**Kick-off: rechargeable bug zapper lantern**

Campers and people who sit outdoors in the evening carry one device for light and another against mosquitoes. We want a single cordless lantern that gives light, lures insects with ultraviolet and kills them on an electric grid. Plan for 200,000 a year.

It is packed in a rucksack: at most 100 mm across and 145 mm high when packed, and at most 250 g. In use it hangs from a cord up to 5 mm thick or stands on a table. The hanging point must bear 8 N, for a lantern that is knocked or tugged.

The light must give at least 80 lm for 5 hours on one charge. It should be soft, with direct light available without tools. The insect killer is switched separately and must last a 10-hour night on one charge, wet or dry.

The grid may store no more than 10 mJ, and a 12 mm test finger must stay at least 5 mm from live parts. The closed lantern must meet IP26. It will hang in sun and rain, and owners will rinse dead insects out under a tap with it switched off.

It charges from a standard micro-USB plug: socket opening 6.9 x 1.85 mm, plug grip up to 10.6 x 8.5 mm. A worn battery must be replaceable with a screwdriver.

Processes and suppliers are open.

The designer's answer:

Two things pull against each other here. The grid has to stand in open air, get wet and drain, while the cell, the lamp and the high-voltage circuit must stay dry a few millimetres away. The packed height decides how close together they go.

**The cell goes inside the grid**

I start with energy. A lamp of 1.2 W for 5 hours needs 6 Wh. One protected 18650 cell of 3.7 V and 2,000 mAh holds 7.4 Wh, weighs 44 g and measures 18.6 x 68 mm. A second cell would add another 44 g and bring the lantern to 249 g, almost at its limit, so I stay with one and plan to run the inverter in bursts when the grid is wet.

The cell's length decides the layout. Laid flat between grid and shade, it adds 18.6 mm plus two 1.8 mm walls, about 22 mm. With the grid and shade I want, the lantern would then be 151 mm high, over the limit. So the cell stands on the axis, inside the tube that carries the grid. Its lower end passes through a ring-shaped circuit board and reaches into the lamp's clear cover. The stack becomes 51.5 mm for shade and ring, 60.5 mm for the cage and 17 mm for the cap: 129 mm.

Four 5 mm UV LEDs stand between the cell and the tube's wall and light the tube from inside. The tube, or former, is frosted polycarbonate without UV absorber, so that it glows, and of V0 grade because sparks jump close to its surface.

**Two wires, two joints**

The grid could be upright rods. At 3 mm spacing on a 19.6 mm radius that is about 40 rods, each to be placed and joined, or 8 million a year. Instead I wind two stainless wires of 0.4 mm side by side as a two-start helix. Each climbs 6 mm a turn, so neighbouring turns lie 3 mm apart with opposite polarity, and 2.6 mm of air remains between them. Each wire has one connected end, in a crimp pin, and one free end, wrapped twice round a peg. Eight notched fins hold the turns clear of the tube. The wire is coiled 8% tighter than it sits, so it presses into every notch.

**A guard that also drains**

The cage is frame and guard in one moulding. Its 18 slots are 5.2 mm wide at the sill and narrow to 4 mm at the top. A round 12 mm finger sinks 0.6 mm into the widest slot. Slots of 8.3 mm would stop that finger too, but not a small child's; the smallest child-size test finger is 5.6 mm thick. Because the slots widen downward, the mould's core can reach through them and draw without slides. The guard's wall has only 1 degree of draft, so those shut-off faces need hardened steel.

The former's floor slopes outward and ends 2.2 mm short of the sill at each slot. The wires start from bosses 3.5 mm above the floor's edge, clear of draining water. Below, water leaves through notches in the lamp cover and three windows in the ring. When the lantern stands upside down, two slots at the back, 3.2 mm longer than the rest, drain the cage's deck, all but a trough 1 mm deep round the former.

Cap, former bore and lamp cover form one dry room. Three silicone O-rings of 1.5 mm cord close its joints, in grooves 1.1 mm deep at the cap and 1.15 mm at the others. That is 27% and 23% nominal squeeze. The thin mouldings give between their screws, so the lamp cover has six screws, all outside its O-ring. The keypad, the port cover, four screw plugs and sealant round the crimp pins close the remaining openings.

**Hang it or stand it**

A fixed hook on the cap would leave nothing to stand on. I fold it away twice. The hook lies in a groove in a half-ring handle, and the handle lies in a step at the back of the cap, flush with its top. The cap is then the foot. Coiled spring pins, 2.2 mm free in 2 mm holes, press outward and brake both hinges.

At 8 N the hook's shank carries 8 x 6 = 48 Nmm on a section of 3.9 x 2.2 mm, about 9 MPa. Direct pull and nail slots bring it to about 10 MPa, where moist nylon yields at about 40. The handle's crown sees at most 4 x 20 = 80 Nmm on two cheeks 10 mm deep and together over 4 mm thick, about 1 MPa. Each cap screw takes about 2 N of this load.

**A shade that comes off**

A rigid shade would need its own seal and could crack when dropped. I make the dome in translucent silicone, 1.4 mm thick, with a thin lip that the lamp cover bends by 0.4 mm. The lip keeps water out and also springs the ring's three bayonet tabs behind 0.2 mm bumps. A 25 degree twist takes off ring and dome together and leaves the clear cover for direct light.

**Making and assembling it**

At 200,000 a year the rigid parts are injection moulded. Cage, cap, handle and ring are ASA, because they stand in the sun and the cage also in the lure's ultraviolet. The hook is PA6 and the lamp cover clear polycarbonate. Dome, keypad and port cover are compression-moulded silicone, whose lips strip out of plain moulds. Cell, LEDs, switches, crimp pins, spring pins, O-rings and one size of screw, 2.2 x 6.5 mm, are bought.

Crimp pins and wires go into the former first, then the high-voltage board with its LEDs. This core is screwed up under the cage's deck. Keypad, port cover and control board go into the cap, and the loom is drawn down the empty former as the cap closes. The cell follows from below, then the lamp cover, the hanger and last the shade.

**Verdicts**

- Packed size: met, 88 mm of 100 across and 129 mm of 145 high.
- Mass: met, 205 g of 250 g.
- Hanging: met. The hook's mouth is over 6 mm wide for a 5 mm cord, and the 8 N path is lightly stressed throughout.
- Standing: met on a level table. The foot is only about 48 mm across, so it tips easily on rough ground.
- Light: to be tested. The energy is enough, 7.4 Wh / 1.2 W = 6.2 h, and I estimate 110 lm through the dome at 3.7 V. But the white LEDs have plain resistors and dim as the cell empties, so 80 lm in the fifth hour is not certain. If it falls short, the lamp board needs a constant-current driver.
- Soft and direct light without tools: met in layout. I estimate 0.6 Nm to twist the ring, but it could rub on the cage if tolerances close the 0.3 mm seam. To be tested on first mouldings.
- Insect killer: it has its own key, and its running time is met dry. Four LEDs at 20 mA and about 25 mA for the inverter give 2,000 / 105 = 19 h. On a grid that stays wet, running time and killing are both to be tested. The inverter may draw 250 mA there, and without a break it would empty the cell in about 6 h. So the zapper board has to measure this current and, above 100 mA, run the inverter in bursts of 0.4 s in every second: 2,000 / (80 + 0.4 x 250) = 11 h. This circuit isn't in the model yet, and the 250 mA is an estimate. The grid's voltage also sags then, and the lure dims as the cell runs down. Whether such a grid still kills has to be tested; if not, inverter or wire spacing must change. With the lamp on too (324 mA) and the grid dry, the cell lasts 2,000 / 429 = 4.7 h. Whether one charge must serve both is still to be asked of the buyer.
- Stored energy: estimated at 5 mJ, and about 6.4 mJ on a full cell; to be tested.
- Test finger: to be tested. A round-ended 12 mm finger stops about 11 mm short of the nearest wire, but the tapered tip of a standard jointed finger reaches deeper. A small child's finger under 8 mm could pass a slot of 8.3 mm, and only the low energy would protect it; slots of 5.2 mm are 0.4 mm too narrow for the 5.6 mm child-size finger. The price is that large insects pass less easily and the guard hides more of the lure.
- IP26: to be tested. With tolerances and creep against them, the O-rings may fall to 11 to 13% squeeze between screws. The cap's screws rely on pressed-in plugs.
- Rinsing: to be tested. Whole insects wash out through the slots, but fragments that drop past the sill meet notches only 1.3 mm wide. Should these clog, they must be widened.
- Sun: ASA and silicone suit it, but the hook's PA6 needs a UV-stabilised grade, which isn't specified yet; ageing of the former in the sun and in its own ultraviolet is to be tested.
- Charging plug: to be tested with the widest grip. It seats on a flat 1.2 mm in front of the socket's mouth, but the flap's stem stands only 0.5 mm beside it. The flap, 0.8 mm thick, has to fold in that gap, so the stem must move outward before release.
- Battery change: met, by twisting off the shade, removing six screws and unplugging the cell.

design.py (build123d, millimetres) builds the pieces and their assembly, and ends with product, the parts list, where each made piece names the folder of its shop programs. Its other words: bodies: what moves as one, the first standing still; joins: how the copies of a body hold; joints: a tree, each at 0 in the pose drawn; holds_by: the pair that keeps a setting, or hand, or load; flexible: thin and springy; stops: copies that meet at the end of a range; followers: pushed along until they touch; cables: drawn only; order: each copy with the way it comes from, and how far; show: about six seconds of the product at work; stands: false if it is held, hung or bolted down; in_place: wound, tied or threaded where it sits; limbs: a latch, tab or flap that bends as part of its piece; yearly: how many are made in a year; spec: the ratings, loads, sizes and flows of such a product; turn: leaves its place by turning. Part 1 of 2:

FILE: design.py
from math import atan, cos, pi, radians, sin, tan

from build123d import *


# General
WALL, CLEAR_WALL = 1.8, 1.6  # ASA and PC walls
DRAFT = tan(radians(1))
SCREW_D, SCREW_L, PILOT_D, PILOT_L, CLEAR_D, BOSS_D = 2.2, 6.5, 1.75, 6, 2.5, 4.6
CORD, GLAND, GLAND_W = 1.5, 1.15, 1.95  # O-ring cord; depth and width of its groove
CAP_GLAND = 1.1  # the cap's groove is shallower, since deck and cap give between their screws
PIN_D, PIN_FREE_D, PIN_WALL = 2, 2.2, 0.25  # coiled spring pins close up in their holes and brake both hinges
BOARD_T = 1.6

# Cage; its underside is z = 0 for cage, former, ring and LED cover
BASE_Z, CAGE_H, BODY_R, WAIST_R = 51.5, 60.5, 44, 43.3
LOBES, RIB_T, RIB_TOP_T, RIB_TOP_R, RIB_TOP_Z = 9, 2.2, 1.1, 33.6, 55.8
GUARD_R, SHOULDER_R, SHOULDER_Z = 32, 30, 57.5
SLOT_W, SLOT_TOP_W, SLOT_TOP_Z = 5.2, 4, 54.5  # too narrow for a child-size test finger of 5.6
FLANGE_H, LOBE_H, SILL_Z, DRUM_R = 1.3, 4.6, 8, 39.8
DECK_Z, SILL_UNDER_Z, BORE_R = CAGE_H - WALL, SILL_Z - WALL, DRUM_R - WALL
DRAINS, DRAIN_Z = (70, 110), DECK_Z - 1  # two slots at the back run on to the deck's rim, and drain the lantern as it stands on its cap
LEAD_HOLE, LEAD_SLOT, DOWEL, DOWEL_D = (0, 11.6), (11.2, 4.2), (0, -12), 2.4  # the loom's plug passes the slot; a dowel keys the former
GATE_RELIEF_D = 5  # a hole in the deck, inside the O-ring, clears the stub of the former's sprue

# Former and grid
FINS, FIN_R, FIN_T, FIN_TOP_Z, NOTCH_R, NOTCH_W = 8, 20.2, 1.4, 56, 19.4, 0.9
NECK_R, FLOOR_Z, SKIRT_R, EAVES_Z = 16.6, 8.4, 30.7, 6  # the floor ends 2.2 short of the sill and below it, so every slot drains
WIRE_D, GRID_LEAD, GRID_Z, GRID_END = 0.4, 6, 10.5, 7 * 360 + 90  # two wires side by side, so turns lie half a lead apart
PEG_D, PEG_R, WRAP_LEAD, WRAP_TURNS = 2, 21.3, 0.5, 2  # each wire ends wrapped round a peg
GRID_R, WRAP_R = NOTCH_R + WIRE_D / 2, (PEG_D + WIRE_D) / 2
PEG_Z = GRID_Z + GRID_LEAD * GRID_END / 360 + WRAP_R
GRID_GRIP, WIRE_BEND_R = 0.08, 0.6  # the wire is coiled 8 % tighter than it sits, so it presses into every notch
FOOT_AT, FOOT_D, FOOT_Z = -18, 7, 9.5  # the raised boss from which each wire starts, four pin barrels across
CRIMP_D, CRIMP_L, BARREL_D, BARREL_L, COLLAR_D, COLLAR_L = 1, 7.4, 1.7, 4, 2.1, 0.8  # turned crimp pin contact, size 20
WIRE_END_Z = FOOT_Z - BARREL_L + 0.3
UV_R, UV_Z, UV_PITCH = 12.8, 5.6, 2.54
CELL_D, CELL_L, PAD_D, PAD_T, PAD_GAP = 18.6, 68, 14, 2, 1.4  # protected 18650 cell between foam pads
CELL_TOP_Z = DECK_Z - CLEAR_WALL - PAD_GAP
ZAPPER_R, ZAPPER_IN_R, LAMP_R, LAMP_Z = 28.5, 10.5, 23.5, CELL_TOP_Z - CELL_L - PAD_GAP  # boards; the zapper's top is z = 0

# LED cover, ring and dome
COVER_R, COVER_TOP_Z, BOWL_R, SPIGOT_R, LEAD_IN = 39.3, -4, 28.8, 29, 0.7
COVER_Z, COVER_FLOOR_Z, SKIRT_Z = COVER_TOP_Z - WALL, LAMP_Z - BOARD_T - PILOT_L + 0.4, COVER_TOP_Z + GLAND
RING_H, RING_FOOT_R, RING_BORE_R, RING_CHAMFER_Z, GRIP_W = 9, 40.1, COVER_R + 0.2, -4.6, 17.2
TABS, TAB_R, TAB_ARC, TAB_AT, TWIST, STOP_ARC, DETENT = 3, 38.2, 18, 90, 25, 8, 0.2  # bayonet
DOME_R, DOME_T = 40, 1.4
DOME_FLANGE_T, LIP_BEND = 0.8, 0.4  # above its flange the dome (50 Shore A) has a thin lip, which the cover bends down
LEDGE_R, LEDGE_T, BACKING_R = 36.9, 1.5, 35.3  # the dome's neck is shut in between the ring's ledge and a rib of the cover

# Cap; its rim is z = 0 for cap, keypad and port cover
CAP_Z, CAP_H, CAP_R, CAP_TOP_R = BASE_Z + CAGE_H, 17, 28.3, 24.7
KEY_W, KEY_X, KEY_Z, KEY_CORNER = 9.2, 6.6, 8.5, 1.8
THROAT_W, THROAT_T, HOLLOW_W, SQUEEZE = 8.2, 1, 6.4, 0.25  # each key is a grommet in its window; squeeze of rubber seals
FLANGE_T, POST_X, POST_T, POST_R = 0.9, 12.4, 1.8, 21.2  # three posts on the deck wedge the keypad's flange against the cap
PORT_X, PORT_Z, PORT_SILL_Z, FLAP_H, FLAP_T = -26.6, 5.1, 0.7, 5, 0.8
PORT_W, PORT_H, USB_X, STEM_Y, STEM_D = 8.8, 3.7, -25.4, 7, 2.2  # a USB micro-B socket, its mouth 1.2 behind the flat
CONTROL_Z, CONTROL_R, SWITCH_Y, SWITCH_H, PLUNGER_L, KEY_PLAY = 3.7, 25, -20.4, 4, 1.25, 0.3
WELL_Z, WELL_FLOOR, WELL_D, PLUG_D, PLUG_T = 5, 1.3, 4.6, 5.8, 1.5

# Handle and hook
HANDLE_R, HANDLE_IN_R, HANDLE_T = 25, 15, 7
PIVOT_Z, STEP_Z, ISLAND_R = CAP_H - HANDLE_T / 2, CAP_H - HANDLE_T - 0.2, HANDLE_IN_R - 0.6  # the handle swings clear of the island's top edge
HOOK_X, HOOK_Y, HOOK_Z, HOOK_T, HOOK_ROOT_R, HOOK_FOLD = 1.5, 0.4, 20, 2.2, 4.5, 115  # the hook sits on the middle of its pin
HANDLE_PIN_L, HOOK_PIN_L, EYE_L, GROOVE_Z, KNUCKLE_PLAY = 12, 6, 5, 3, 0.2
SEAT_L = HANDLE_PIN_L - EYE_L


def polar(r, angle):
    return r * cos(radians(angle)), r * sin(radians(angle))


def spoke(angle, r, across):
    """A place r out along a spoke, and to its left."""
    return tuple(Vector(r, across).rotate(Axis.Z, angle))[:2]


# Places of screws, leads, wire pads and socket pins
CAP_SCREWS = [polar(20, a) for a in (35, 145, -145, -35)]
CORE_SCREWS = [polar(12.5, a) for a in (45, 135, 225, 315)]
COVER_SCREW_R, COVER_SCREW_AT = 33.2, (45, 110)  # outside the O-ring, a pair astride each tab's path; uneven, so that the grips line up with the lobes
COVER_SCREW_ANGLES = [a + 360 / TABS * k for k in range(TABS) for a in COVER_SCREW_AT]
COVER_SCREWS = [polar(COVER_SCREW_R, a) for a in COVER_SCREW_ANGLES]
CONTROL_SCREWS = [(0, -11), (-5.2, 5.6)]
ZAPPER_SCREWS = [polar(25.3, a) for a in (65, 245)]
LAMP_SCREWS = [polar(15, a) for a in (0, 180)]
UV_ANGLES = (0, 90, 180, 270)
GRID_TAILS = [spoke(FOOT_AT + a, GRID_R, -WIRE_BEND_R) for a in (0, 180)]
SWITCH_PINS = [(-2.25, 2.6), (2.25, 2.6), (-3.5, 5.1), (3.5, 5.1)]  # two contacts and two legs, from the switch's front
PAD_PITCH, SOCKETS_AT, LOOM_NOTCH = 2.5, 33, polar(12, 67)
LOOM_PADS = [((3 - k) * PAD_PITCH / 2, LEAD_HOLE[1] + 1.1 * (-1) ** k) for k in range(7)]  # full, thermistor, charging, minus, lamp, plus, zapper
LOOM_PINS = [spoke(SOCKETS_AT, 17, 1.25 * (k - 3)) for k in range(7)]  # PicoBlade: full, charging, thermistor, minus, plus, lamp, zapper
CELL_PINS = [spoke(SOCKETS_AT, 23.3, 2 * (k - 3)) for k in range(3)]  # JST PH: thermistor, minus, plus
LAMP_PINS = [spoke(SOCKETS_AT, 23.3, 4.5 + 1.25 * k) for k in range(2)]  # PicoBlade: plus, lamp
LAMP_PADS = [(5 + k * PAD_PITCH, 20) for k in range(2)]  # plus, lamp


def on_grid(angle):
    """The first grid wire's centre, at an angle round the former."""
    return Vector(*polar(GRID_R, angle), GRID_Z + GRID_LEAD * angle / 360)


def turned(*outline, arc=360, start=0):
    """An outline of (r, z) corners turned about Z; a third number rounds that corner."""
    with BuildPart() as solid:
        with BuildSketch(Plane.XZ.rotated((0, 0, start))) as section:
            Polygon(*[corner[:2] for corner in outline], align=None)
            for r, z, radius in (corner for corner in outline if len(corner) == 3):
                fillet(section.vertices().sort_by_distance((r, z))[0], radius)
        revolve(axis=Axis.Z, revolution_arc=arc)
    return solid.part


def drafted(d, tip, root):
    """A boss or core pin of diameter d at its tip, which grows toward its root."""
    return turned((0, tip), (d / 2, tip), (d / 2 + abs(root - tip) * DRAFT, root), (0, root))


def boss(tip, root, depth=PILOT_L):
    """A screw boss with its pilot hole, as (solid, hole)."""
    end = tip + (depth if root > tip else -depth)
    return drafted(BOSS_D, tip, root), turned((0, tip), (PILOT_D / 2, tip), (PILOT_D / 2 - 0.6 * DRAFT * depth, end), (0, end))


def guard_r(z):
    return GUARD_R + (SHOULDER_Z - z) * DRAFT


def tube_r(z):
    return NECK_R + (FIN_TOP_Z - z) * 0.7 * DRAFT


def cap_r(z):
    return CAP_R + (CAP_TOP_R - CAP_R) * z / CAP_H


def cap_cone(offset=0):
    """The cap's outer cone, moved out by offset."""
    return turned((0, 0), (CAP_R + offset, 0), (CAP_TOP_R + offset, CAP_H), (0, CAP_H))


def behind_port():
    """The cap's cone, less the flat for the grip of a USB plug (10.6 x 8.5)."""
    return cap_cone() - Pos(PORT_X, 0, PORT_SILL_Z) * Box(5, 30, CAP_H, align=(Align.MAX, Align.CENTER, Align.MIN))


def cap_step(grown=0):
    """The step at the back of the cap into which the handle folds."""
    floor, lean = STEP_Z - grown, (CAP_H - STEP_Z + grown) * DRAFT
    with BuildPart() as step:
        with BuildSketch(Plane.YZ):
            front = -HANDLE_T / 2 - 0.05 - grown
            Polygon((front, floor), (40, floor), (40, CAP_H), (front - lean, CAP_H), align=None)
        extrude(amount=40, both=True)
        add(turned((0, floor), (ISLAND_R - grown, floor), (ISLAND_R - grown - lean, CAP_H), (0, CAP_H)), mode=Mode.SUBTRACT)
    return step.part


def guard_slot(top):
    """A slot through the guard, from the sill up to top."""
    with BuildPart() as slot:
        with BuildSketch(Plane.YZ.offset(GUARD_R - 4)) as window:
            Polygon((-SLOT_W / 2, SILL_UNDER_Z), (SLOT_W / 2, SILL_UNDER_Z), (SLOT_TOP_W / 2, top), (-SLOT_TOP_W / 2, top), align=None)
            fillet(window.vertices().group_by(Axis.Y)[-1], 1.5)
        extrude(amount=6)
    return slot.part


def make_cage():
    pitch = 180 / LOBES
    with BuildPart() as ribs:
        with BuildSketch(Plane.YZ.offset(GUARD_R - 0.5)):
            Polygon((-RIB_T / 2, 0), (RIB_T / 2, 0), (RIB_TOP_T / 2, CAGE_H), (-RIB_TOP_T / 2, CAGE_H), align=None)
        rib = extrude(amount=BODY_R - GUARD_R + 1, mode=Mode.PRIVATE)
        inner = BODY_R - WALL
        add(turned((inner - 0.1, 0), (BODY_R + 1, 0), (BODY_R + 1, SILL_Z), (inner, SILL_Z), arc=pitch, start=-pitch / 2))
        with BuildSketch(Plane.YZ), Locations((0, LOBE_H + 5)):  # the U that joins two ribs into a lobe
            RectangleRounded(13.8, 10, 2.6)
        extrude(amount=BODY_R + 2, mode=Mode.SUBTRACT)
        with PolarLocations(0, 2, -pitch / 2, 2 * pitch):
            add(rib)
        add(turned((0, 0), (BODY_R, 0), (BODY_R - 0.1, 2.8), (RIB_TOP_R, RIB_TOP_Z, 2), (GUARD_R - 1, SHOULDER_Z + 0.5), (0, SHOULDER_Z + 0.5)), mode=Mode.INTERSECT)
    with BuildPart() as posts:  # squeeze the keypad's flange 0.15 as the cap is screwed down
        high, back = KEY_Z + KEY_W / 2 + 1, WALL + FLANGE_T - 0.15
        with BuildSketch(Plane.XZ), GridLocations(POST_X, 0, 3, 1):
            Trapezoid(POST_T, high, 89.2, align=(Align.CENTER, Align.MIN))
        extrude(amount=CAP_R)
        add(turned((POST_R, 0), (CAP_R - back, 0), (cap_r(high) - back, high, 0.5), (POST_R + 0.2, high)), mode=Mode.INTERSECT)
    with BuildPart() as cage:
        add(turned((0, SILL_UNDER_Z), (guard_r(SILL_UNDER_Z), SILL_UNDER_Z), (GUARD_R, SHOULDER_Z, 2.5), (SHOULDER_R, CAGE_H, 1.2), (0, CAGE_H)))
        with PolarLocations(0, 2 * LOBES, -90):
            add(guard_slot(SLOT_TOP_Z), mode=Mode.SUBTRACT)
        with Locations(*[Rot(0, 0, a) for a in DRAINS]):
            add(guard_slot(DRAIN_Z), mode=Mode.SUBTRACT)
        add(turned((BORE_R - 1, 0), (WAIST_R, 0), (WAIST_R - 0.1, FLANGE_H), (DRUM_R, FLANGE_H), (DRUM_R - 0.15, SILL_Z, 0.8),
                   (guard_r(SILL_Z), SILL_Z), (guard_r(SILL_UNDER_Z), SILL_UNDER_Z)))  # flange, drum and sill
        with PolarLocations(0, LOBES, -90):
            add(ribs.part)
        add(turned((0, 0), (BORE_R + 0.3, 0), (BORE_R, 0.6), (BORE_R - 0.1, SILL_UNDER_Z), (guard_r(SILL_UNDER_Z) - WALL, SILL_UNDER_Z),
                   (GUARD_R - WALL, DRAIN_Z, 1.2), (25, DRAIN_Z), (24, DECK_Z), (0, DECK_Z)), mode=Mode.SUBTRACT)
        add(turned((CAP_R - 2.2, CAGE_H), (CAP_R - 2.1, CAGE_H - CAP_GLAND), (CAP_R - 0.2, CAGE_H - CAP_GLAND), (CAP_R - 0.1, CAGE_H)), mode=Mode.SUBTRACT)  # O-ring groove
        post, pilot = boss(CAGE_H + WELL_Z, DECK_Z)
        with Locations(*CAP_SCREWS):
            add(post)
            add(pilot, mode=Mode.SUBTRACT)
        with Locations(*CORE_SCREWS):
            Hole(CLEAR_D / 2, CAGE_H)
        Hole(GATE_RELIEF_D / 2, CAGE_H)
        with Locations(DOWEL):
            add(drafted(DOWEL_D, DECK_Z - CLEAR_WALL, DECK_Z))
        with BuildSketch(Plane.XY.offset(CAGE_H)), Locations(LEAD_HOLE):
            RectangleRounded(*LEAD_SLOT, 1)
        extrude(amount=-WALL, mode=Mode.SUBTRACT)
        add(Pos(0, 0, CAGE_H) * posts.part)
    return cage.part


def make_former():
    roof, bore, groove = DECK_Z - CLEAR_WALL, SKIRT_R - CLEAR_WALL, NECK_R - 0.15
    with BuildPart() as fin:
        with BuildSketch(Plane.XY.offset(FLOOR_Z - 1)):
            Polygon((NECK_R - 0.2, -FIN_T / 2 - 0.15), (FIN_R, -FIN_T / 2), (FIN_R, FIN_T / 2), (NECK_R - 0.2, FIN_T / 2 + 0.15), align=None)
        extrude(amount=FIN_TOP_Z - FLOOR_Z + 1)
    with BuildPart() as rail:  # stops the cell short of LEDs and board, and is a foot for the board
        for z, play, back, thick in ((0, 0.55, NECK_R - 0.7, 1), (roof, 0.05, NECK_R - 0.2, 2)):
            with BuildSketch(Plane.XY.offset(z)), Locations((back, 0)):
                Rectangle(back - CELL_D / 2 - play, thick, align=(Align.MAX, Align.CENTER))
        loft(ruled=True)
        add(turned((0, 0), (ZAPPER_IN_R + 0.3, 0), (CELL_D / 2, 3), (0, 3)), mode=Mode.SUBTRACT)
    with BuildPart() as lug:  # takes a cover screw, and centres the former in the cage
        top = COVER_TOP_Z + PILOT_L + 1.2
        with BuildSketch(Plane.XY.offset(SKIRT_Z)):
            Circle(BOSS_D / 2 + 0.1)
            Rectangle(COVER_SCREW_R - SKIRT_R + 0.8, 3.6, align=(Align.MAX, Align.CENTER))
            Rectangle(BORE_R - 0.15 - COVER_SCREW_R, 1.6, align=(Align.MIN, Align.CENTER))
        extrude(amount=top - SKIRT_Z, taper=1)
        add(drafted(BOSS_D, COVER_TOP_Z, SKIRT_Z))
        add(boss(COVER_TOP_Z, top)[1], mode=Mode.SUBTRACT)
    with BuildPart() as former:
        add(turned((0, DECK_Z), (groove, DECK_Z), (groove + 0.05, DECK_Z - GLAND), (groove + GLAND_W - 0.05, DECK_Z - GLAND), (groove + GLAND_W, DECK_Z),  # O-ring groove
                   (NOTCH_R, DECK_Z), (NOTCH_R + 0.05, FIN_TOP_Z), (NECK_R, FIN_TOP_Z - 0.2), (tube_r(FLOOR_Z), FLOOR_Z), (SKIRT_R, EAVES_Z), (SKIRT_R + 0.15, SKIRT_Z), (0, SKIRT_Z)))
        with PolarLocations(0, FINS):
            add(fin.part)
        with PolarLocations(0, 2), Locations(*[Rot(0, 0, a) * Pos(NOTCH_R, 0, on_grid(a).Z) for a in range(0, GRID_END, 360 // FINS)]):
            Box(2, 3, NOTCH_W, align=(Align.MIN, Align.CENTER, Align.CENTER), mode=Mode.SUBTRACT)  # a notch wherever a wire crosses a fin
        with PolarLocations(0, 2, GRID_END):  # the peg on which each wire is tied off
            with Locations((NOTCH_R, 0, PEG_Z)):
                Box(2, 3, PEG_D + 1.6, align=(Align.MIN, Align.CENTER, Align.CENTER), mode=Mode.SUBTRACT)
            with Locations(Plane.YZ * Pos(0, PEG_Z)):
                add(drafted(PEG_D - 0.05, PEG_R, NECK_R - 0.4))
        with BuildSketch(Plane.XY.offset(FOOT_Z)), PolarLocations(0, 2), Locations(Vector(GRID_TAILS[0]) - (2, 0)):  # wire feet
            SlotCenterToCenter(4, FOOT_D)
        extrude(amount=FLOOR_Z - 1.5 - FOOT_Z)
        add(turned((0, roof), (NECK_R - CLEAR_WALL, roof), (tube_r(FLOOR_Z) - CLEAR_WALL, FLOOR_Z - CLEAR_WALL, 1), (bore - 0.1, EAVES_Z - CLEAR_WALL + 0.3, 0.6),
                   (bore + 0.05, SKIRT_Z), (0, SKIRT_Z)), mode=Mode.SUBTRACT)
        with PolarLocations(0, 4, 45):
            add(rail.part)
        with Locations(*[Location(at, a) for at, a in zip(COVER_SCREWS, COVER_SCREW_ANGLES)]):
            add(lug.part)
        with BuildSketch(Plane.XY.offset(roof)):  # bosses under the roof, joined to the wall
            with PolarLocations(13.3, len(CORE_SCREWS), 45):
                RectangleRounded(6.2, BOSS_D, BOSS_D / 2 - 0.2)
        extrude(amount=-PILOT_L + 0.4, taper=1)
        with Locations(*CORE_SCREWS):
            add(boss(DECK_Z, roof)[1], mode=Mode.SUBTRACT)
        post, pilot = boss(0, EAVES_Z + 0.2, PILOT_L - 0.5)
        with Locations(*ZAPPER_SCREWS):
            add(post)
            add(pilot, mode=Mode.SUBTRACT)
        with Locations(*GRID_TAILS):  # each crimp pin is drawn home in sealant, up to its collar
            add(drafted(FOOT_D, FOOT_Z - BARREL_L, FLOOR_Z - 1))
            add(drafted(BARREL_D + 0.05, FOOT_Z, FOOT_Z - BARREL_L), mode=Mode.SUBTRACT)
        with Locations((*DOWEL, DECK_Z)):
            Hole(DOWEL_D / 2 + 0.1, CLEAR_WALL)
        with BuildSketch(Plane.XY.offset(DECK_Z)), Locations(LEAD_HOLE):
            RectangleRounded(*LEAD_SLOT, 1)
        extrude(amount=-CLEAR_WALL, mode=Mode.SUBTRACT)
    return former.part


def make_grid_wire():
    """Up from its crimp pin, round the former in the notches, and twice round its peg."""
    start, slope = on_grid(FOOT_AT), atan(GRID_LEAD / (2 * pi * GRID_R))
    end, knee = [(*GRID_TAILS[0], z) for z in (WIRE_END_Z, start.Z - WIRE_BEND_R / tan(pi / 4 - slope / 2))]
    coil = [on_grid(a) for a in range(0, GRID_END + 1, 360 // FINS)]
    wrap = [Vector(0, GRID_R + WRAP_LEAD * a / 360, PEG_Z) - Vector(0, 0, WRAP_R).rotate(Axis.Y, a) for a in range(90, 360 * WRAP_TURNS + 1, 90)]
    with BuildPart() as wire:
        with BuildLine():
            run = Line(end, knee)
            for point in (start, *coil, *wrap):
                run = TangentArc(run @ 1, point, tangent=run % 1)
        with BuildSketch(Plane(end)):
            Circle(WIRE_D / 2)
        sweep()
    return wire.part

def make_led_cover():
    floor, top, notch, lip = COVER_FLOOR_Z, COVER_TOP_Z, TAB_AT - TWIST - TAB_ARC / 2, SPIGOT_R + GLAND_W
    with BuildPart() as cover:
        add(turned((0, floor - CLEAR_WALL), (BOWL_R, floor - CLEAR_WALL, 2.6), (BOWL_R + 0.6, COVER_Z, 0.5), (COVER_R - LEAD_IN, COVER_Z), (COVER_R, COVER_Z + LEAD_IN),
                   (COVER_R - 0.05, top), (SPIGOT_R, top), (SPIGOT_R, top + 1.6), (SPIGOT_R - 0.4, top + 2.1), (SPIGOT_R - 1.2, top + 2.1),
                   (BOWL_R - CLEAR_WALL, floor, 1), (0, floor)))
        for start, end in zip(COVER_SCREW_AT, COVER_SCREW_ANGLES[1:]):
            with PolarLocations(0, TABS, start):  # between the screws: the O-ring's outer wall, and the rib that backs the dome's neck
                add(turned((lip, top), (lip + 1.2, top), (lip + 1.15, top + 1), (lip + 0.05, top + 1), arc=end - start - 10, start=5))
                add(turned((BACKING_R - 1.4, COVER_Z), (BACKING_R, COVER_Z), (BACKING_R - 0.05, -RING_H + 0.5), (BACKING_R - LEAD_IN, -RING_H - 1),
                           (BACKING_R - 1.3, -RING_H - 1), arc=end - start - 10, start=5))
        with PolarLocations(0, TABS):  # bayonet: a notch for each tab, and a stop at both ends of its turn
            add(turned((TAB_R - 0.2, COVER_Z), (COVER_R + 1, COVER_Z), (COVER_R + 1, 0), (TAB_R - 0.2, 0), arc=TAB_ARC + 2, start=notch - 0.5), mode=Mode.SUBTRACT)
            for start in (notch - 0.5 - STOP_ARC, TAB_AT + TAB_ARC / 2):
                add(turned((TAB_R - 0.1, top), (COVER_R - 0.05, top), (COVER_R - 0.1, top + 2), (TAB_R - 0.05, top + 2), arc=STOP_ARC, start=start))
        with PolarLocations(TAB_R + 0.4, TABS, TAB_AT - TAB_ARC / 2), Locations((0, 0, top + DETENT - 0.7)):  # each tab clicks over a bump, against the dome's lip
            Cylinder(0.7, 1.1, rotation=(0, 90, 0))
        post, pilot = boss(LAMP_Z - BOARD_T, floor)
        with Locations(*LAMP_SCREWS):
            add(post)
            add(pilot, mode=Mode.SUBTRACT)
        add(drafted(2.6, LAMP_Z - BOARD_T, floor))  # props the board under the cell
        with Locations(*COVER_SCREWS):
            Hole(CLEAR_D / 2, -COVER_Z)
    return cover.part

def at_tabs(arc=TAB_ARC + 0.3):
    """A drafted slice through the ring at each bayonet tab."""
    with BuildPart() as slices:
        with BuildSketch(Plane.XY.offset(-RING_H)), PolarLocations(0, TABS, TAB_AT):
            Polygon(polar(30, -arc / 2), polar(50, -arc / 2), polar(50, arc / 2), polar(30, arc / 2), align=None)
        extrude(amount=RING_H, taper=1)
    return slices.part


def ring_windows():
    """A window under each tab lets the water out."""
    top = COVER_TOP_Z + 0.6
    return turned((TAB_R - 0.1, -RING_H), (RING_BORE_R + 0.16, -RING_H), (RING_BORE_R + 0.1, top), (TAB_R + 0.012, top)) & at_tabs()


def make_ring():
    bore, ledge, land, top = RING_BORE_R, LEDGE_T - RING_H, COVER_TOP_Z, -0.3
    with BuildPart() as grip:
        with BuildSketch(Plane.YZ.offset(WAIST_R - 2)):
            Polygon((-GRIP_W / 2 - 0.2, -RING_H), (GRIP_W / 2 + 0.2, -RING_H), (GRIP_W / 2, top), (-GRIP_W / 2, top), align=None)
        extrude(amount=4)
    with BuildPart() as tabs:
        add(turned((TAB_R, land), (bore + 1, land), (bore + 1, land + WALL), (TAB_R + LEAD_IN, land + WALL), (TAB_R + 0.022, land + WALL - LEAD_IN)))
        add(at_tabs(), mode=Mode.INTERSECT)
        chamfer(tabs.edges().group_by(Axis.Z)[0].filter_by(GeomType.LINE), 0.6)  # lead-in
    with BuildPart() as relief:  # thins the wall between the tabs
        add(turned((bore - 1, COVER_Z), (bore, COVER_Z), (WAIST_R - WALL - 0.1, land + 0.4), (WAIST_R - WALL, 0), (bore - 1, 0)))
        add(at_tabs(TAB_ARC + 4), mode=Mode.SUBTRACT)
    with BuildPart() as ring:
        add(turned((0, -RING_H), (WAIST_R + 0.15, -RING_H), (WAIST_R, top), (0, top)))
        with PolarLocations(0, LOBES, -90):
            add(grip.part)
        add(turned((LEDGE_R, -RING_H), (RING_FOOT_R, -RING_H), (BODY_R, RING_CHAMFER_Z), (BODY_R - 0.08, top), (bore + 1.1, top),
                   (bore + 0.08, land + WALL), (bore, ledge), (LEDGE_R, ledge)), mode=Mode.INTERSECT)
        add([ring_windows(), relief.part], mode=Mode.SUBTRACT)
        add(tabs.part)
    return ring.part


def make_dome():
    """Its origin is the centre of its sphere."""
    ring, cover = BASE_Z - RING_H - DOME_R, BASE_Z + COVER_Z - DOME_R
    neck, rim, ledge = LEDGE_R - 0.1, TAB_R, ring + LEDGE_T
    root, tip = ledge + DOME_FLANGE_T, cover + LIP_BEND
    with BuildPart() as dome:
        with BuildSketch(Plane.XZ):
            with BuildLine():
                outer = CenterArc((0, 0), DOME_R, -90, 91)
                inner = CenterArc((0, 0), DOME_R - DOME_T, -90, 89)
                Polyline(outer @ 1, (DOME_R - 0.5, ring - 0.7), (rim, ring - 0.6), (rim - 0.3, ring), (neck, ring), (neck, ledge), (rim, ledge), (rim, root),  # flange
                         (neck - 0.5, root), (neck + 0.2, tip - 0.3), (neck - 0.2, tip),  # the lip seals on the cover and springs the bayonet
                         (neck - DOME_T, root - 0.1), (neck - DOME_T, ring - 1.4), (rim - 0.2, ring - 2.1), inner @ 1)
                Line(outer @ 0, inner @ 0)
            make_face()
        revolve(axis=Axis.Z)
    return dome.part


def make_cap():
    with BuildPart() as room:
        add(turned((0, 0), (CAP_R - WALL, 0), (cap_r(CAP_H - WALL) - WALL, CAP_H - WALL), (0, CAP_H - WALL)))
        add(cap_step(WALL), mode=Mode.SUBTRACT)
        with Locations(*CAP_SCREWS):  # screw wells
            add(drafted(WELL_D + 2.4, WELL_Z, CAP_H), mode=Mode.SUBTRACT)
        with BuildSketch(Plane.XY.offset(CAP_H)):  # webs from the wells to the wall, and pads round the pin seats
            with Locations(*[Location((1.2 * x, 1.2 * y), Vector(1, 0).get_signed_angle(Vector(x, y), Vector(0, 0, 1))) for x, y in CAP_SCREWS]):
                Rectangle(5, 3)
        extrude(amount=WELL_Z + 0.5 - CAP_H, taper=1, mode=Mode.SUBTRACT)
        with BuildSketch(Plane.XY.offset(CAP_H)), GridLocations(2 * ISLAND_R - SEAT_L - 1.4, 0, 2, 1):
            Rectangle(SEAT_L + 1.4, 4.6)
        extrude(amount=PIVOT_Z - 2.3 - CAP_H, taper=1, mode=Mode.SUBTRACT)
        post, pilot = boss(CONTROL_Z, CAP_H, CAP_H - WALL - CONTROL_Z)
        with Locations(*CONTROL_SCREWS):
            add(post, mode=Mode.SUBTRACT)
            add(pilot)
        with BuildSketch(Plane.XZ):  # keeps the wall behind the port's flat
            Polygon((PORT_X + 1.05, 0), (PORT_X + 1.2, KEY_Z), (-CAP_R, KEY_Z), (-CAP_R, 0), align=None)
        extrude(amount=10, both=True, mode=Mode.SUBTRACT)
    with BuildPart() as windows:
        for width, corner, floor in ((KEY_W, KEY_CORNER, THROAT_T - WALL), (THROAT_W, KEY_CORNER - 0.5, -WALL - 1)):
            with BuildPart():
                with BuildSketch(Plane.XZ.offset(10)), Locations((-KEY_X, KEY_Z), (KEY_X, KEY_Z)):
                    RectangleRounded(width, width, corner)
                extrude(amount=20)
                add(cap_cone(floor), mode=Mode.SUBTRACT)
    with BuildPart() as cap:
        add(turned((0, 0), (CAP_R, 0), (CAP_TOP_R, CAP_H, 0.6), (0, CAP_H)))
        add(behind_port(), mode=Mode.INTERSECT)
        add([cap_step(), room.part, windows.part], mode=Mode.SUBTRACT)
        for x, y in CAP_SCREWS:
            top = STEP_Z if y > 0 else CAP_H
            with Locations((x, y)):
                add([drafted(CLEAR_D, WELL_Z, top), drafted(WELL_D, WELL_Z + WELL_FLOOR, top), drafted(PLUG_D - 0.6, top - PLUG_T, top)], mode=Mode.SUBTRACT)
        with BuildSketch(Plane.YZ.offset(USB_X + 2)):
            with Locations((0, PORT_Z)):
                RectangleRounded(PORT_W, PORT_H, 0.6)
            with Locations((STEM_Y, PORT_Z + 0.3)):
                Circle(STEM_D / 2)
        extrude(amount=-8, mode=Mode.SUBTRACT)
        with Locations((-ISLAND_R, 0, PIVOT_Z), (ISLAND_R, 0, PIVOT_Z)):
            Cylinder(PIN_D / 2, 2 * SEAT_L, rotation=(0, 90, 0), mode=Mode.SUBTRACT)
    return cap.part


def make_keypad():
    keys, front = [(-KEY_X, KEY_Z), (KEY_X, KEY_Z)], Plane.XZ.offset(10)
    with BuildSketch(front) as symbols:  # moulded into the keys: power, and an insect
        with Locations(keys[0]):
            Circle(3.2)
            Circle(2.7, mode=Mode.SUBTRACT)
            with Locations((0, 2.8)):
                Rectangle(3.6, 2.4, mode=Mode.SUBTRACT)
            with Locations((0, 1.9)):
                SlotOverall(3, 0.5, rotation=90)
        with Locations(keys[1]):
            SlotOverall(5.8, 0.7, rotation=90)
            for x, z, length, angle in ((1.6, -1.7, 4.6, -45), (1.8, 1.8, 4.6, 40), (1.6, 0.6, 3.6, 10), (0.8, 2.3, 2, 55)):
                with Locations(Location((x, z), angle), Location((-x, z), -angle)):
                    SlotOverall(length, 0.45)
    with BuildPart() as grooves:
        extrude(symbols.sketch, amount=20)
        add(cap_cone(-0.4), mode=Mode.SUBTRACT)
    with BuildPart() as hollows:  # leave each key a thin face with a post behind it
        with BuildSketch(front), Locations(*keys):
            RectangleRounded(HOLLOW_W, HOLLOW_W, 0.6)
        extrude(amount=20)
        with BuildSketch(Plane.XZ.offset(-SWITCH_Y + PLUNGER_L + KEY_PLAY)), Locations(*keys):
            Circle(1.1)
        extrude(amount=10, mode=Mode.SUBTRACT)
        add(cap_cone(-1), mode=Mode.INTERSECT)
    with BuildPart() as keypad:
        neck = THROAT_W + 2 * SQUEEZE
        for places, size, corner, back, face in (([(0, KEY_Z)], (2 * POST_X + POST_T + 0.6, KEY_W + 2.6), 2, -WALL - FLANGE_T, -WALL),  # flange
                                                 (keys, (neck, neck), KEY_CORNER - 0.3, -WALL, 0.2),  # necks, squeezed in the throats
                                                 (keys, (KEY_W, KEY_W), KEY_CORNER, THROAT_T - WALL, -0.2)):  # lips, which take the finger's push
            with BuildPart():
                with BuildSketch(front), Locations(*places):
                    RectangleRounded(*size, corner)
                extrude(amount=20)
                add(cap_cone(face), mode=Mode.INTERSECT)
                add(cap_cone(back), mode=Mode.SUBTRACT)
        with BuildSketch(Plane.XZ.offset(-SWITCH_Y + PLUNGER_L + KEY_PLAY)), Locations(*keys):
            Circle(1.1)
        extrude(amount=2.2)
        add([hollows.part, grooves.part], mode=Mode.SUBTRACT)
    return keypad.part


def make_port_cover():
    stem = Plane((USB_X, STEM_Y, PORT_Z + 0.3), z_dir=(1, 0, 0))
    with BuildPart() as barb:  # drawn through the wall by its tail
        add(stem * turned((0, 0), (1.55, 0), (1.55, 1.8), (0.75, 3.6), (0.75, 7.6), (0, 7.6)))
        add(cap_cone(-WALL), mode=Mode.INTERSECT)
    with BuildPart() as cover:
        with BuildSketch(Plane.YZ.offset(-20)), Locations((STEM_Y / 4, PORT_Z)):
            SlotOverall(16, FLAP_H)
        extrude(amount=-12)
        add(behind_port(), mode=Mode.SUBTRACT)
        with BuildSketch(Plane.YZ.offset(USB_X - 0.1)), Locations((0, PORT_Z)):  # plug, 0.15 tight all round
            RectangleRounded(PORT_W + 0.3, PORT_H + 0.3, 0.75)
        extrude(amount=-5)
        chamfer(cover.faces().filter_by(Plane.YZ).sort_by(Axis.X)[-1].edges(), 0.25)
        with BuildSketch(stem.offset(2)):
            Circle(STEM_D / 2 + 0.1)
        extrude(amount=-5)
        add(cap_cone(FLAP_T), mode=Mode.INTERSECT)
        add(barb.part)
    return cover.part


def handle_eye(reach=HANDLE_R + 1):
    """The hole for a handle pin: a short eye behind a wider mouth."""
    eye, mouth = PIN_D / 2, PIN_D / 2 + 0.2
    return Rot(0, 90, 0) * turned((0, HANDLE_IN_R - 1), (eye, HANDLE_IN_R - 1), (eye, HANDLE_IN_R + EYE_L), (mouth, HANDLE_IN_R + EYE_L + 0.4),
                                  (mouth + (reach - HANDLE_IN_R - EYE_L) * DRAFT, reach), (0, reach))


def make_handle():
    """Its origin lies on its pivot."""
    half, lean = HANDLE_T / 2, HANDLE_T / 2 * DRAFT
    with BuildPart() as groove:  # houses the hook
        with BuildSketch(Plane.YZ), Locations((HOOK_Y, 0)):
            gap = HOOK_T / 2 + 0.1
            Polygon((-gap, GROOVE_Z), (gap, GROOVE_Z), (gap + 0.22, HANDLE_R + 1), (-gap - 0.22, HANDLE_R + 1), align=None)
        extrude(amount=HANDLE_R + 1, both=True)
        with BuildSketch(Plane.XZ):
            stop = HOOK_X + HOOK_ROOT_R + 0.15
            Circle(HANDLE_IN_R + 1.6)  # web on the side away from the hook
            Polygon((-30, -30), (stop + 1, -30), (stop + 1, 30), (-30, 30), align=None, mode=Mode.SUBTRACT)
            Polygon((stop - 0.1, 10), (stop + 2.4, 10), (stop + 2.1, HANDLE_R), (stop + 1.25, HANDLE_R), (stop, HOOK_Z - 0.5), align=None)  # the raised hook's stop
            Polygon((-18.6, 0), (-16.4, 0), (-16.7, 5.2), (-18.3, 5.2), align=None)  # the folded hook's rest
        extrude(amount=half, both=True, mode=Mode.SUBTRACT)
    with BuildPart() as handle:
        with BuildSketch() as section:
            Polygon((HANDLE_IN_R, 0), (HANDLE_R, 0), (HANDLE_R - lean, half), (HANDLE_IN_R + lean, half), align=None)
            fillet(section.vertices().group_by(Axis.Y)[-1], 0.6)
        revolve(section.faces(), Axis.X, -180)  # knuckles
        mirror(about=Plane.YZ)
        with BuildSketch():
            add(section.sketch)
            mirror(about=Plane.XZ)
        revolve(axis=Axis.Y, revolution_arc=-180)
        with BuildSketch(Plane.YZ):  # eases the knuckles, so that only the faces above them meet the step
            knuckle = half - KNUCKLE_PLAY
            Circle(knuckle)
            Polygon((-knuckle, 0), (knuckle, 0), (knuckle + 2.2, HANDLE_R + 1), (-knuckle - 2.2, HANDLE_R + 1), align=None)
        extrude(amount=HANDLE_R + 1, both=True, mode=Mode.INTERSECT)
        add(groove.part, mode=Mode.SUBTRACT)
        with PolarLocations(0, 2):
            add(handle_eye(), mode=Mode.SUBTRACT)
        with BuildSketch(Plane.XZ.offset(-half)), Locations((HOOK_X, HOOK_Z)):  # blind from behind
            Circle(PIN_D / 2)
        extrude(amount=HOOK_PIN_L, mode=Mode.SUBTRACT)
    return handle.part


def make_hook():
    """Its origin lies on its pin."""
    heel, toe = polar(HOOK_ROOT_R, -12), polar(HOOK_ROOT_R, 165)
    with BuildPart() as hook:
        with BuildSketch(Plane.XZ):
            with BuildLine():
                Spline(heel, (5.6, 4), (6.6, 8.5), (7.2, 13), (8.2, 17.5), (7.6, 20.5), (5.4, 25.4), (1, 28.4), (-3.7, 26.2), (-5.6, 21.7), (-4.7, 18.6))
                ThreePointArc((-4.7, 18.6), (-3, 18.1), (-2.5, 19.8))
                Spline((-2.5, 19.8), (-2.9, 21.5), (-2, 23.9), (0.2, 24.8), (3.1, 22.3), (4.3, 17.4), (2.8, 12), (-0.3, 7.8), (-2.9, 5), toe)
                ThreePointArc(toe, (0, -HOOK_ROOT_R), heel)
            make_face()
            Circle(PIN_D / 2, mode=Mode.SUBTRACT)  # as tight as the handle's cheeks, so that the pin brakes it
        extrude(amount=HOOK_T / 2, both=True)
        fillet([edge for face in hook.faces().filter_by(Axis.Y) for edge in face.outer_wire().edges()], 0.4)
        with BuildSketch(Plane.XZ.offset(HOOK_T / 2), Plane.XZ.offset(-HOOK_T / 2)), Locations((6, 21.6)):  # nail slots
            SlotOverall(5.6, 0.9, rotation=110)
        extrude(amount=0.6, both=True, mode=Mode.SUBTRACT)
    return hook.part


def make_control_board():
    with BuildPart() as board:
        with BuildSketch():
            Circle(CONTROL_R)
            with Locations((USB_X + 0.65, 0)):  # the socket's lip overhangs this flat
                Rectangle(2, 12, align=(Align.MAX, Align.CENTER), mode=Mode.SUBTRACT)
            with Locations(*[(1.08 * x, 1.08 * y) for x, y in CAP_SCREWS]):
                Circle(4.6, mode=Mode.SUBTRACT)
            with Locations((0, 0.2 - POST_R)):  # notches for the keypad's posts
                RectangleRounded(POST_T + 0.6, 6, 0.5, align=(Align.CENTER, Align.MAX), mode=Mode.SUBTRACT)
            with GridLocations(2 * POST_X - POST_T + 9.6, 0, 2, 1), Locations((0, -21.3)):
                RectangleRounded(10, 10, 0.5, mode=Mode.SUBTRACT)
            with Locations(*CONTROL_SCREWS):
                Circle(CLEAR_D / 2, mode=Mode.SUBTRACT)
            with Locations((-KEY_X, SWITCH_Y), (KEY_X, SWITCH_Y)):
                with Locations(*SWITCH_PINS[:2]):
                    Circle(0.5, mode=Mode.SUBTRACT)
                with Locations(*SWITCH_PINS[2:]):
                    Circle(0.65, mode=Mode.SUBTRACT)
            with Locations(*LOOM_PADS):
                Circle(0.4, mode=Mode.SUBTRACT)
        extrude(amount=BOARD_T)
    return board.part


def make_zapper_board():
    with BuildPart() as board:
        with BuildSketch() as outline:
            Circle(ZAPPER_R)
            Circle(ZAPPER_IN_R, mode=Mode.SUBTRACT)
            with Locations(LOOM_NOTCH):
                Circle(2.1, mode=Mode.SUBTRACT)
            fillet(outline.vertices().sort_by_distance(LOOM_NOTCH)[:2], 1)
            with Locations(*ZAPPER_SCREWS):
                Circle(CLEAR_D / 2, mode=Mode.SUBTRACT)
            with PolarLocations(UV_R, len(UV_ANGLES)), GridLocations(0, UV_PITCH, 1, 2):
                Circle(0.45, mode=Mode.SUBTRACT)
            with Locations(*GRID_TAILS):
                Circle(CRIMP_D / 2 + 0.1, mode=Mode.SUBTRACT)
        extrude(amount=BOARD_T)
    return board.part


def make_lamp_board():
    with BuildPart() as board:
        with BuildSketch():
            Circle(LAMP_R)
            with Locations(*LAMP_SCREWS):
                Circle(CLEAR_D / 2, mode=Mode.SUBTRACT)
            with Locations(*LAMP_PADS):
                Circle(0.4, mode=Mode.SUBTRACT)
        extrude(amount=BOARD_T)
    return board.part


def make_screw_plug():
    with BuildPart() as plug:
        with BuildSketch():
            Circle(PLUG_D / 2)
        extrude(amount=PLUG_T)
    return plug.part


def make_cell_pad():
    with BuildPart() as pad:
        with BuildSketch():
            Circle(PAD_D / 2)
        extrude(amount=PAD_T)
    return pad.part


# Bought parts
def make_cell():
    return turned((0, 0), (CELL_D / 2, 0, 0.6), (CELL_D / 2, CELL_L, 0.6), (0, CELL_L))


def make_uv_led():
    """Without a flange; the shoulders of its legs set its height."""
    with BuildPart() as led:
        add(turned((0, 0), (2.5, 0), (2.5, 8.6, 2.45), (0, 8.6)))
        for width, length in ((1.1, UV_Z), (0.5, UV_Z + BOARD_T + 1)):
            with BuildSketch(), GridLocations(0, UV_PITCH, 1, 2):
                Rectangle(width, 0.5)
            extrude(amount=-length)
    return led.part


def make_switch_body():
    """Side-push tact switch, 6 x 6; its origin is on the board, under the middle of its front."""
    with BuildPart() as body:
        with Locations((0, 1.75, 3.6)):
            Box(7.4, 3.5, 7.2)
        with Locations((-3.5, 5, 2), (3.5, 5, 2)):
            Box(0.4, 3, 4)
        with BuildSketch(), Locations(*SWITCH_PINS):
            Rectangle(0.4, 0.7)
        extrude(amount=-3)
        with Locations((0, 0, SWITCH_H)):
            Cylinder(1.8, 2.5, rotation=(90, 0, 0), mode=Mode.SUBTRACT)
    return body.part


def make_switch_plunger():
    with BuildPart() as plunger:
        with BuildSketch(Plane.XZ.offset(-1)), Locations((0, SWITCH_H)):
            Circle(1.75)
        extrude(amount=PLUNGER_L + 1)
    return plunger.part


def make_crimp_pin():
    """Solid, with a blind barrel, as crimped on a grid wire; its origin is the barrel's mouth."""
    collar, pin = -BARREL_L, -BARREL_L - COLLAR_L
    return turned((WIRE_D / 2, 0), (BARREL_D / 2, 0), (BARREL_D / 2, collar), (COLLAR_D / 2, collar), (COLLAR_D / 2, pin), (CRIMP_D / 2, pin),
                  (CRIMP_D / 2, pin - CRIMP_L, 0.4), (0, pin - CRIMP_L), (0, collar + 0.3), (WIRE_D / 2, collar + 0.3))


def make_screw():
    return turned((0, -SCREW_L), (0.2, -SCREW_L), (SCREW_D / 2, 1.8 - SCREW_L), (SCREW_D / 2, 0), (2.1, 0), (2.1, 1.05), (1.4, 1.8), (0, 1.8))


def make_pin(length):
    """Coiled spring pin, ISO 8751, at its free size."""
    outer, inner = PIN_FREE_D / 2, PIN_FREE_D / 2 - PIN_WALL
    return turned((inner, 0), (outer - 0.1, 0), (outer, 0.4), (outer, length - 0.4), (outer - 0.1, length), (inner, length))


def make_o_ring(bore):
    with BuildPart() as ring:
        Torus((bore + CORD) / 2, CORD / 2)
    return ring.part

if __name__ == "__main__":
    base, top, pivot = Pos(0, 0, BASE_Z), Pos(0, 0, CAP_Z), Pos(0, 0, CAP_Z + PIVOT_Z)
    upward = Rot(180, 0, 0)
    screw, wire, led, pad, plug = make_screw(), make_grid_wire(), make_uv_led(), make_cell_pad(), make_screw_plug()
    switch, plunger, crimp, handle_pin = make_switch_body(), make_switch_plunger(), make_crimp_pin(), make_pin(HANDLE_PIN_L)
    assembly = Compound(children=[
        base * make_cage(),  # Cage-1
        base * make_former(),  # Former-1
        *[base * Rot(0, 0, a) * wire for a in (0, 180)],  # Grid wire
        *[base * Pos(x, y, FOOT_Z) * crimp for x, y in GRID_TAILS],  # Crimp pin
        base * Pos(0, 0, -BOARD_T) * make_zapper_board(),  # Zapper board-1
        *[base * Rot(0, 0, a) * Pos(UV_R, 0, UV_Z) * led for a in UV_ANGLES],  # UV LED
        base * Pos(0, 0, CELL_TOP_Z - CELL_L) * make_cell(),  # Cell-1
        *[base * Pos(0, 0, z + (PAD_GAP - PAD_T) / 2) * pad for z in (CELL_TOP_Z, LAMP_Z)],  # Cell pad
        base * Pos(0, 0, LAMP_Z - BOARD_T) * make_lamp_board(),  # Lamp board-1
        base * make_led_cover(),  # LED cover-1
        base * make_ring(),  # Ring-1
        Pos(0, 0, DOME_R) * make_dome(),  # Dome-1
        top * make_cap(),  # Cap-1
        top * make_keypad(),  # Keypad-1
        top * make_port_cover(),  # Port cover-1
        top * Pos(0, 0, CONTROL_Z - BOARD_T) * make_control_board(),  # Control board-1
        *[top * Pos(x, SWITCH_Y, CONTROL_Z) * switch for x in (-KEY_X, KEY_X)],  # Switch
        *[top * Pos(x, SWITCH_Y, CONTROL_Z) * plunger for x in (-KEY_X, KEY_X)],  # Switch plunger
        *[top * Pos(x, y, (STEP_Z if y > 0 else CAP_H) - PLUG_T) * plug for x, y in CAP_SCREWS],  # Screw plug
        pivot * make_handle(),  # Handle-1
        pivot * Pos(HOOK_X, HOOK_Y, HOOK_Z) * make_hook(),  # Hook-1
        *[pivot * Rot(0, a, 0) * Pos(0, 0, HANDLE_IN_R + EYE_L - HANDLE_PIN_L) * handle_pin for a in (90, -90)],  # Handle pin
        pivot * Pos(HOOK_X, HANDLE_T / 2, HOOK_Z) * Rot(90, 0, 0) * make_pin(HOOK_PIN_L),  # Hook pin-1
        top * Pos(0, 0, -CAP_GLAND / 2) * make_o_ring(53),  # Cap O-ring-1
        base * Pos(0, 0, DECK_Z - GLAND / 2) * make_o_ring(33),  # Neck O-ring-1
        base * Pos(0, 0, SKIRT_Z - GLAND / 2) * make_o_ring(58),  # Cover O-ring-1
        *[top * Pos(x, y, WELL_Z + WELL_FLOOR) * screw for x, y in CAP_SCREWS],  # Cap screw
        *[top * Pos(x, y, 0) * screw for x, y in CORE_SCREWS],  # Former screw
        *[base * Pos(x, y, COVER_Z) * upward * screw for x, y in COVER_SCREWS],  # Cover screw
        *[top * Pos(x, y, CONTROL_Z - BOARD_T) * upward * screw for x, y in CONTROL_SCREWS],  # Board screw
        *[base * Pos(x, y, -BOARD_T) * upward * screw for x, y in ZAPPER_SCREWS],  # Board screw
        *[base * Pos(x, y, LAMP_Z) * screw for x, y in LAMP_SCREWS],  # Board screw
    ])

def copies(name, *numbers):
    return [f"{name}-{n}" for n in numbers]


def put(names, way, travel):
    return {"put": names, "from": way, "travel": travel}


def lead(colour, *stations):
    """An insulated lead through (x, y), z, heading stations."""
    return {"d": 1, "finish": f"{colour} plastic", "through": [["frame", [*xy, z], heading] for xy, z, heading in stations]}


def in_loom(k, centre):
    """The place of the k-th of the seven leads in their bundle."""
    x, y = polar(1.05 * (k < 6), 60 * k)
    return centre[0] + x, centre[1] + y


GREY, RUBBER = "#8a8f9b plastic", "#8a8f9b rubber"
UP, DOWN, FRONT, BACK, LEFT, RIGHT = [0, 0, 1], [0, 0, -1], [0, -1, 0], [0, 1, 0], [-1, 0, 0], [1, 0, 0]
KEYS = [("lamp", -KEY_X, 1), ("zapper", KEY_X, 2)]
KEY_FLEX, KEY_TILT = 3, 5.8
FOLDED = 90.4  # the handle lies on the step's floor
UNDER_CONTROL, UNDER_ZAPPER = CAP_Z + CONTROL_Z - BOARD_T, BASE_Z - BOARD_T
product = {
    "name": "Bug zapper lantern",
    "yearly": 200000,
    "pieces": {
        # Cage, ring, cap and handle are ASA, which bears the sun and the lure's ultraviolet
        "Cage": {"folder": "cage", "material": "ASA", "finish": "#a9d930 plastic"},
        # The former is frosted and colourless, without UV absorber; its violet is the lure's glow
        "Former": {"folder": "former", "material": "PC V0", "finish": "translucent #9a86f5 plastic"},
        "Grid wire": {"folder": "grid_wire", "material": "stainless steel 304", "finish": "stainless steel", "flexible": True},
        "LED cover": {"folder": "led_cover", "material": "PC", "finish": "clear"},
        "Ring": {"folder": "ring", "material": "ASA", "finish": GREY},
        "Dome": {"folder": "dome", "material": "silicone", "finish": "translucent white silicone"},
        "Cap": {"folder": "cap", "material": "ASA", "finish": GREY},
        "Keypad": {"folder": "keypad", "material": "silicone", "finish": RUBBER},
        "Port cover": {"folder": "port_cover", "material": "silicone", "finish": RUBBER},
        "Screw plug": {"folder": "screw_plug", "material": "silicone", "finish": RUBBER},
        "Cell pad": {"folder": "cell_pad", "material": "foam", "finish": "black foam"},
        "Handle": {"folder": "handle", "material": "ASA", "finish": GREY},
        "Hook": {"folder": "hook", "material": "PA6", "finish": GREY},
        "Control board": {"folder": "control_board", "material": "FR4", "finish": "green"},
        "Zapper board": {"folder": "zapper_board", "material": "FR4", "finish": "white"},
        "Lamp board": {"folder": "lamp_board", "material": "FR4", "finish": "white"},
        "Cell": {"bought": "lithium-ion cell 18650, 3.7 V 2000 mAh, with protection board, thermistor and leads to a JST PH plug", "material": "steel",
                 "finish": "#6a5ae0 plastic", "grams": 44},
        "UV LED": {"bought": "UV LED lamp 5 mm, flangeless, stand-off legs, 395 nm, 3.2 V 20 mA", "finish": "clear violet", "material": "epoxy", "grams": 0.3},
        "Switch": {"bought": "tact switch 6 x 6, side push, 1.6 N", "finish": "black plastic", "material": "PA6", "grams": 0.4},
        "Switch plunger": {"bought": "tact switch 6 x 6, side push, 1.6 N", "finish": "black plastic", "material": "acetal (POM)", "grams": 0.03},
        "Crimp pin": {"bought": "turned crimp pin contact, size 20 (pin 1 mm), closed barrel for AWG 26 (0.13 mm2), tinned brass", "finish": "tin", "material": "brass"},
        **{f"{place} pin": {"bought": f"coiled spring pin ISO 8751 {PIN_D} x {length}, light duty, stainless", "material": "stainless steel 301",
                            "finish": "stainless steel", "flexible": True} for place, length in (("Handle", HANDLE_PIN_L), ("Hook", HOOK_PIN_L))},
        # The O-rings are 50 Shore A, soft enough for the thin mouldings that squeeze them
        **{f"{place} O-ring": {"bought": f"ORING {bore}x{CORD}", "material": "silicone"} for place, bore in (("Cap", 53), ("Neck", 33), ("Cover", 58))},
        **{f"{place} screw": {"bought": f"TAPPING {SCREW_D}x{SCREW_L}", "finish": "stainless steel"} for place in ("Cap", "Former", "Cover", "Board")},
    },
    "bodies": {"frame": [], "handle": ["Handle-1", "Hook pin-1"], "hook": ["Hook-1"], "shade": ["Ring-1", "Dome-1"],
               **{f"{key} plunger": [f"Switch plunger-{n}"] for key, x, n in KEYS}},
    "joins": [*[[pin, "Cap-1", "press"] for pin in copies("Handle pin", 1, 2)], ["Hook pin-1", "Handle-1", "press"],
              ["Keypad-1", "Cap-1", "snap"], ["Port cover-1", "Cap-1", "snap"], ["Dome-1", "Ring-1", "snap"],
              ["Cell pad-1", "Former-1", "glue"], ["Cell pad-2", "Lamp board-1", "glue"],  # self-adhesive
              *[[plug, "Cap-1", "press"] for plug in copies("Screw plug", 1, 2, 3, 4)],
              *[[switch, "Control board-1", "solder"] for switch in copies("Switch", 1, 2)],
              *[[part, "Zapper board-1", "solder"] for part in copies("UV LED", 1, 2, 3, 4) + copies("Crimp pin", 1, 2)],
              *[[f"Crimp pin-{n}", f"Grid wire-{n}", "crimp"] for n in (1, 2)],
              *[[pin, "Former-1", "glue"] for pin in copies("Crimp pin", 1, 2)],  # sealant
              *[[wire, "Former-1", "tie"] for wire in copies("Grid wire", 1, 2)]],
    "joints": [{"name": "handle", "type": "hinge", "on": "frame", "moves": "handle", "at": [0, 0, CAP_Z + PIVOT_Z], "axis": LEFT,
                "range": [-1.8, FOLDED], "holds_by": ["Handle pin-1", "Handle-1"]},
               {"name": "hook", "type": "hinge", "on": "handle", "moves": "hook", "at": [HOOK_X, 0, CAP_Z + PIVOT_Z + HOOK_Z], "axis": FRONT,
                "range": [-1, HOOK_FOLD], "holds_by": ["Hook pin-1", "Hook-1"]},
               # A bayonet: at the end of this turn the shade also pulls off downward
               {"name": "twist", "type": "hinge", "on": "frame", "moves": "shade", "at": [0, 0, BASE_Z], "axis": DOWN,
                "range": [0, TWIST + 0.5], "holds_by": ["Ring-1", "LED cover-1"]},
               *[{"name": f"{key} switch", "type": "slide", "on": "frame", "moves": f"{key} plunger", "at": [x, SWITCH_Y, CAP_Z + CONTROL_Z + SWITCH_H],
                  "axis": BACK, "range": [0, 0.25]} for key, x, n in KEYS]],
    "stops": [{"joint": "handle", "at": at, "between": ["Handle-1", "Cap-1"]} for at in (-1.8, FOLDED)]
           + [{"joint": "hook", "at": at, "between": ["Hook-1", "Handle-1"]} for at in (-1, HOOK_FOLD)]
           + [{"joint": "twist", "at": at, "between": ["Ring-1", "LED cover-1"]} for at in (0, TWIST + 0.5)],
    "limbs": [*[{"name": f"{key} key", "of": "Keypad-1", "box": [[x - KEY_FLEX, -28, KEY_Z - KEY_FLEX], [x + KEY_FLEX, SWITCH_Y, KEY_Z + KEY_FLEX]],
                 "at": [x, -25, CAP_Z + KEY_Z + KEY_W / 2], "axis": RIGHT, "range": [0, KEY_TILT]} for key, x, n in KEYS],
              {"name": "flap", "of": "Port cover-1", "box": [[-30, -8, 0], [-24, STEM_Y - 2.2, 9]], "at": [-27.5, STEM_Y - 2.2, CAP_Z + PORT_Z], "axis": DOWN, "range": [0, 150]}],
    "followers": [{"joint": f"{key} switch", "between": [f"Switch plunger-{n}", f"{key} key"], "toward": -1} for key, x, n in KEYS],
    # Loom, cell and lamp plug in under the zapper board; their plugs are left undrawn, and their spare 30 mm lie in the LED cover's bowl
    "cables": [*[lead(colour, (LOOM_PADS[n], UNDER_CONTROL, DOWN), (LOOM_PADS[n], CAP_Z - 4, DOWN), (in_loom(k, LOOM_NOTCH), BASE_Z + 30, DOWN),
                      (in_loom(k, LOOM_NOTCH), BASE_Z - 7, DOWN), (LOOM_PINS[k], BASE_Z - 8, UP), (LOOM_PINS[k], UNDER_ZAPPER, UP))
                 for k, (colour, n) in enumerate((("green", 0), ("orange", 2), ("yellow", 1), ("black", 3), ("red", 5), ("white", 4), ("blue", 6)))],
               *[lead(colour, (polar(CELL_D / 2, 8 * k), BASE_Z + LAMP_Z + 2, RIGHT), (pin, BASE_Z - 10, UP), (pin, UNDER_ZAPPER, UP))
                 for k, (colour, pin) in enumerate(zip(("yellow", "black", "red"), CELL_PINS))],
               *[lead(colour, (pad, BASE_Z + LAMP_Z, UP), (pin, BASE_Z - 8, UP), (pin, UNDER_ZAPPER, UP))
                 for colour, pad, pin in zip(("red", "white"), LAMP_PADS, LAMP_PINS)]],
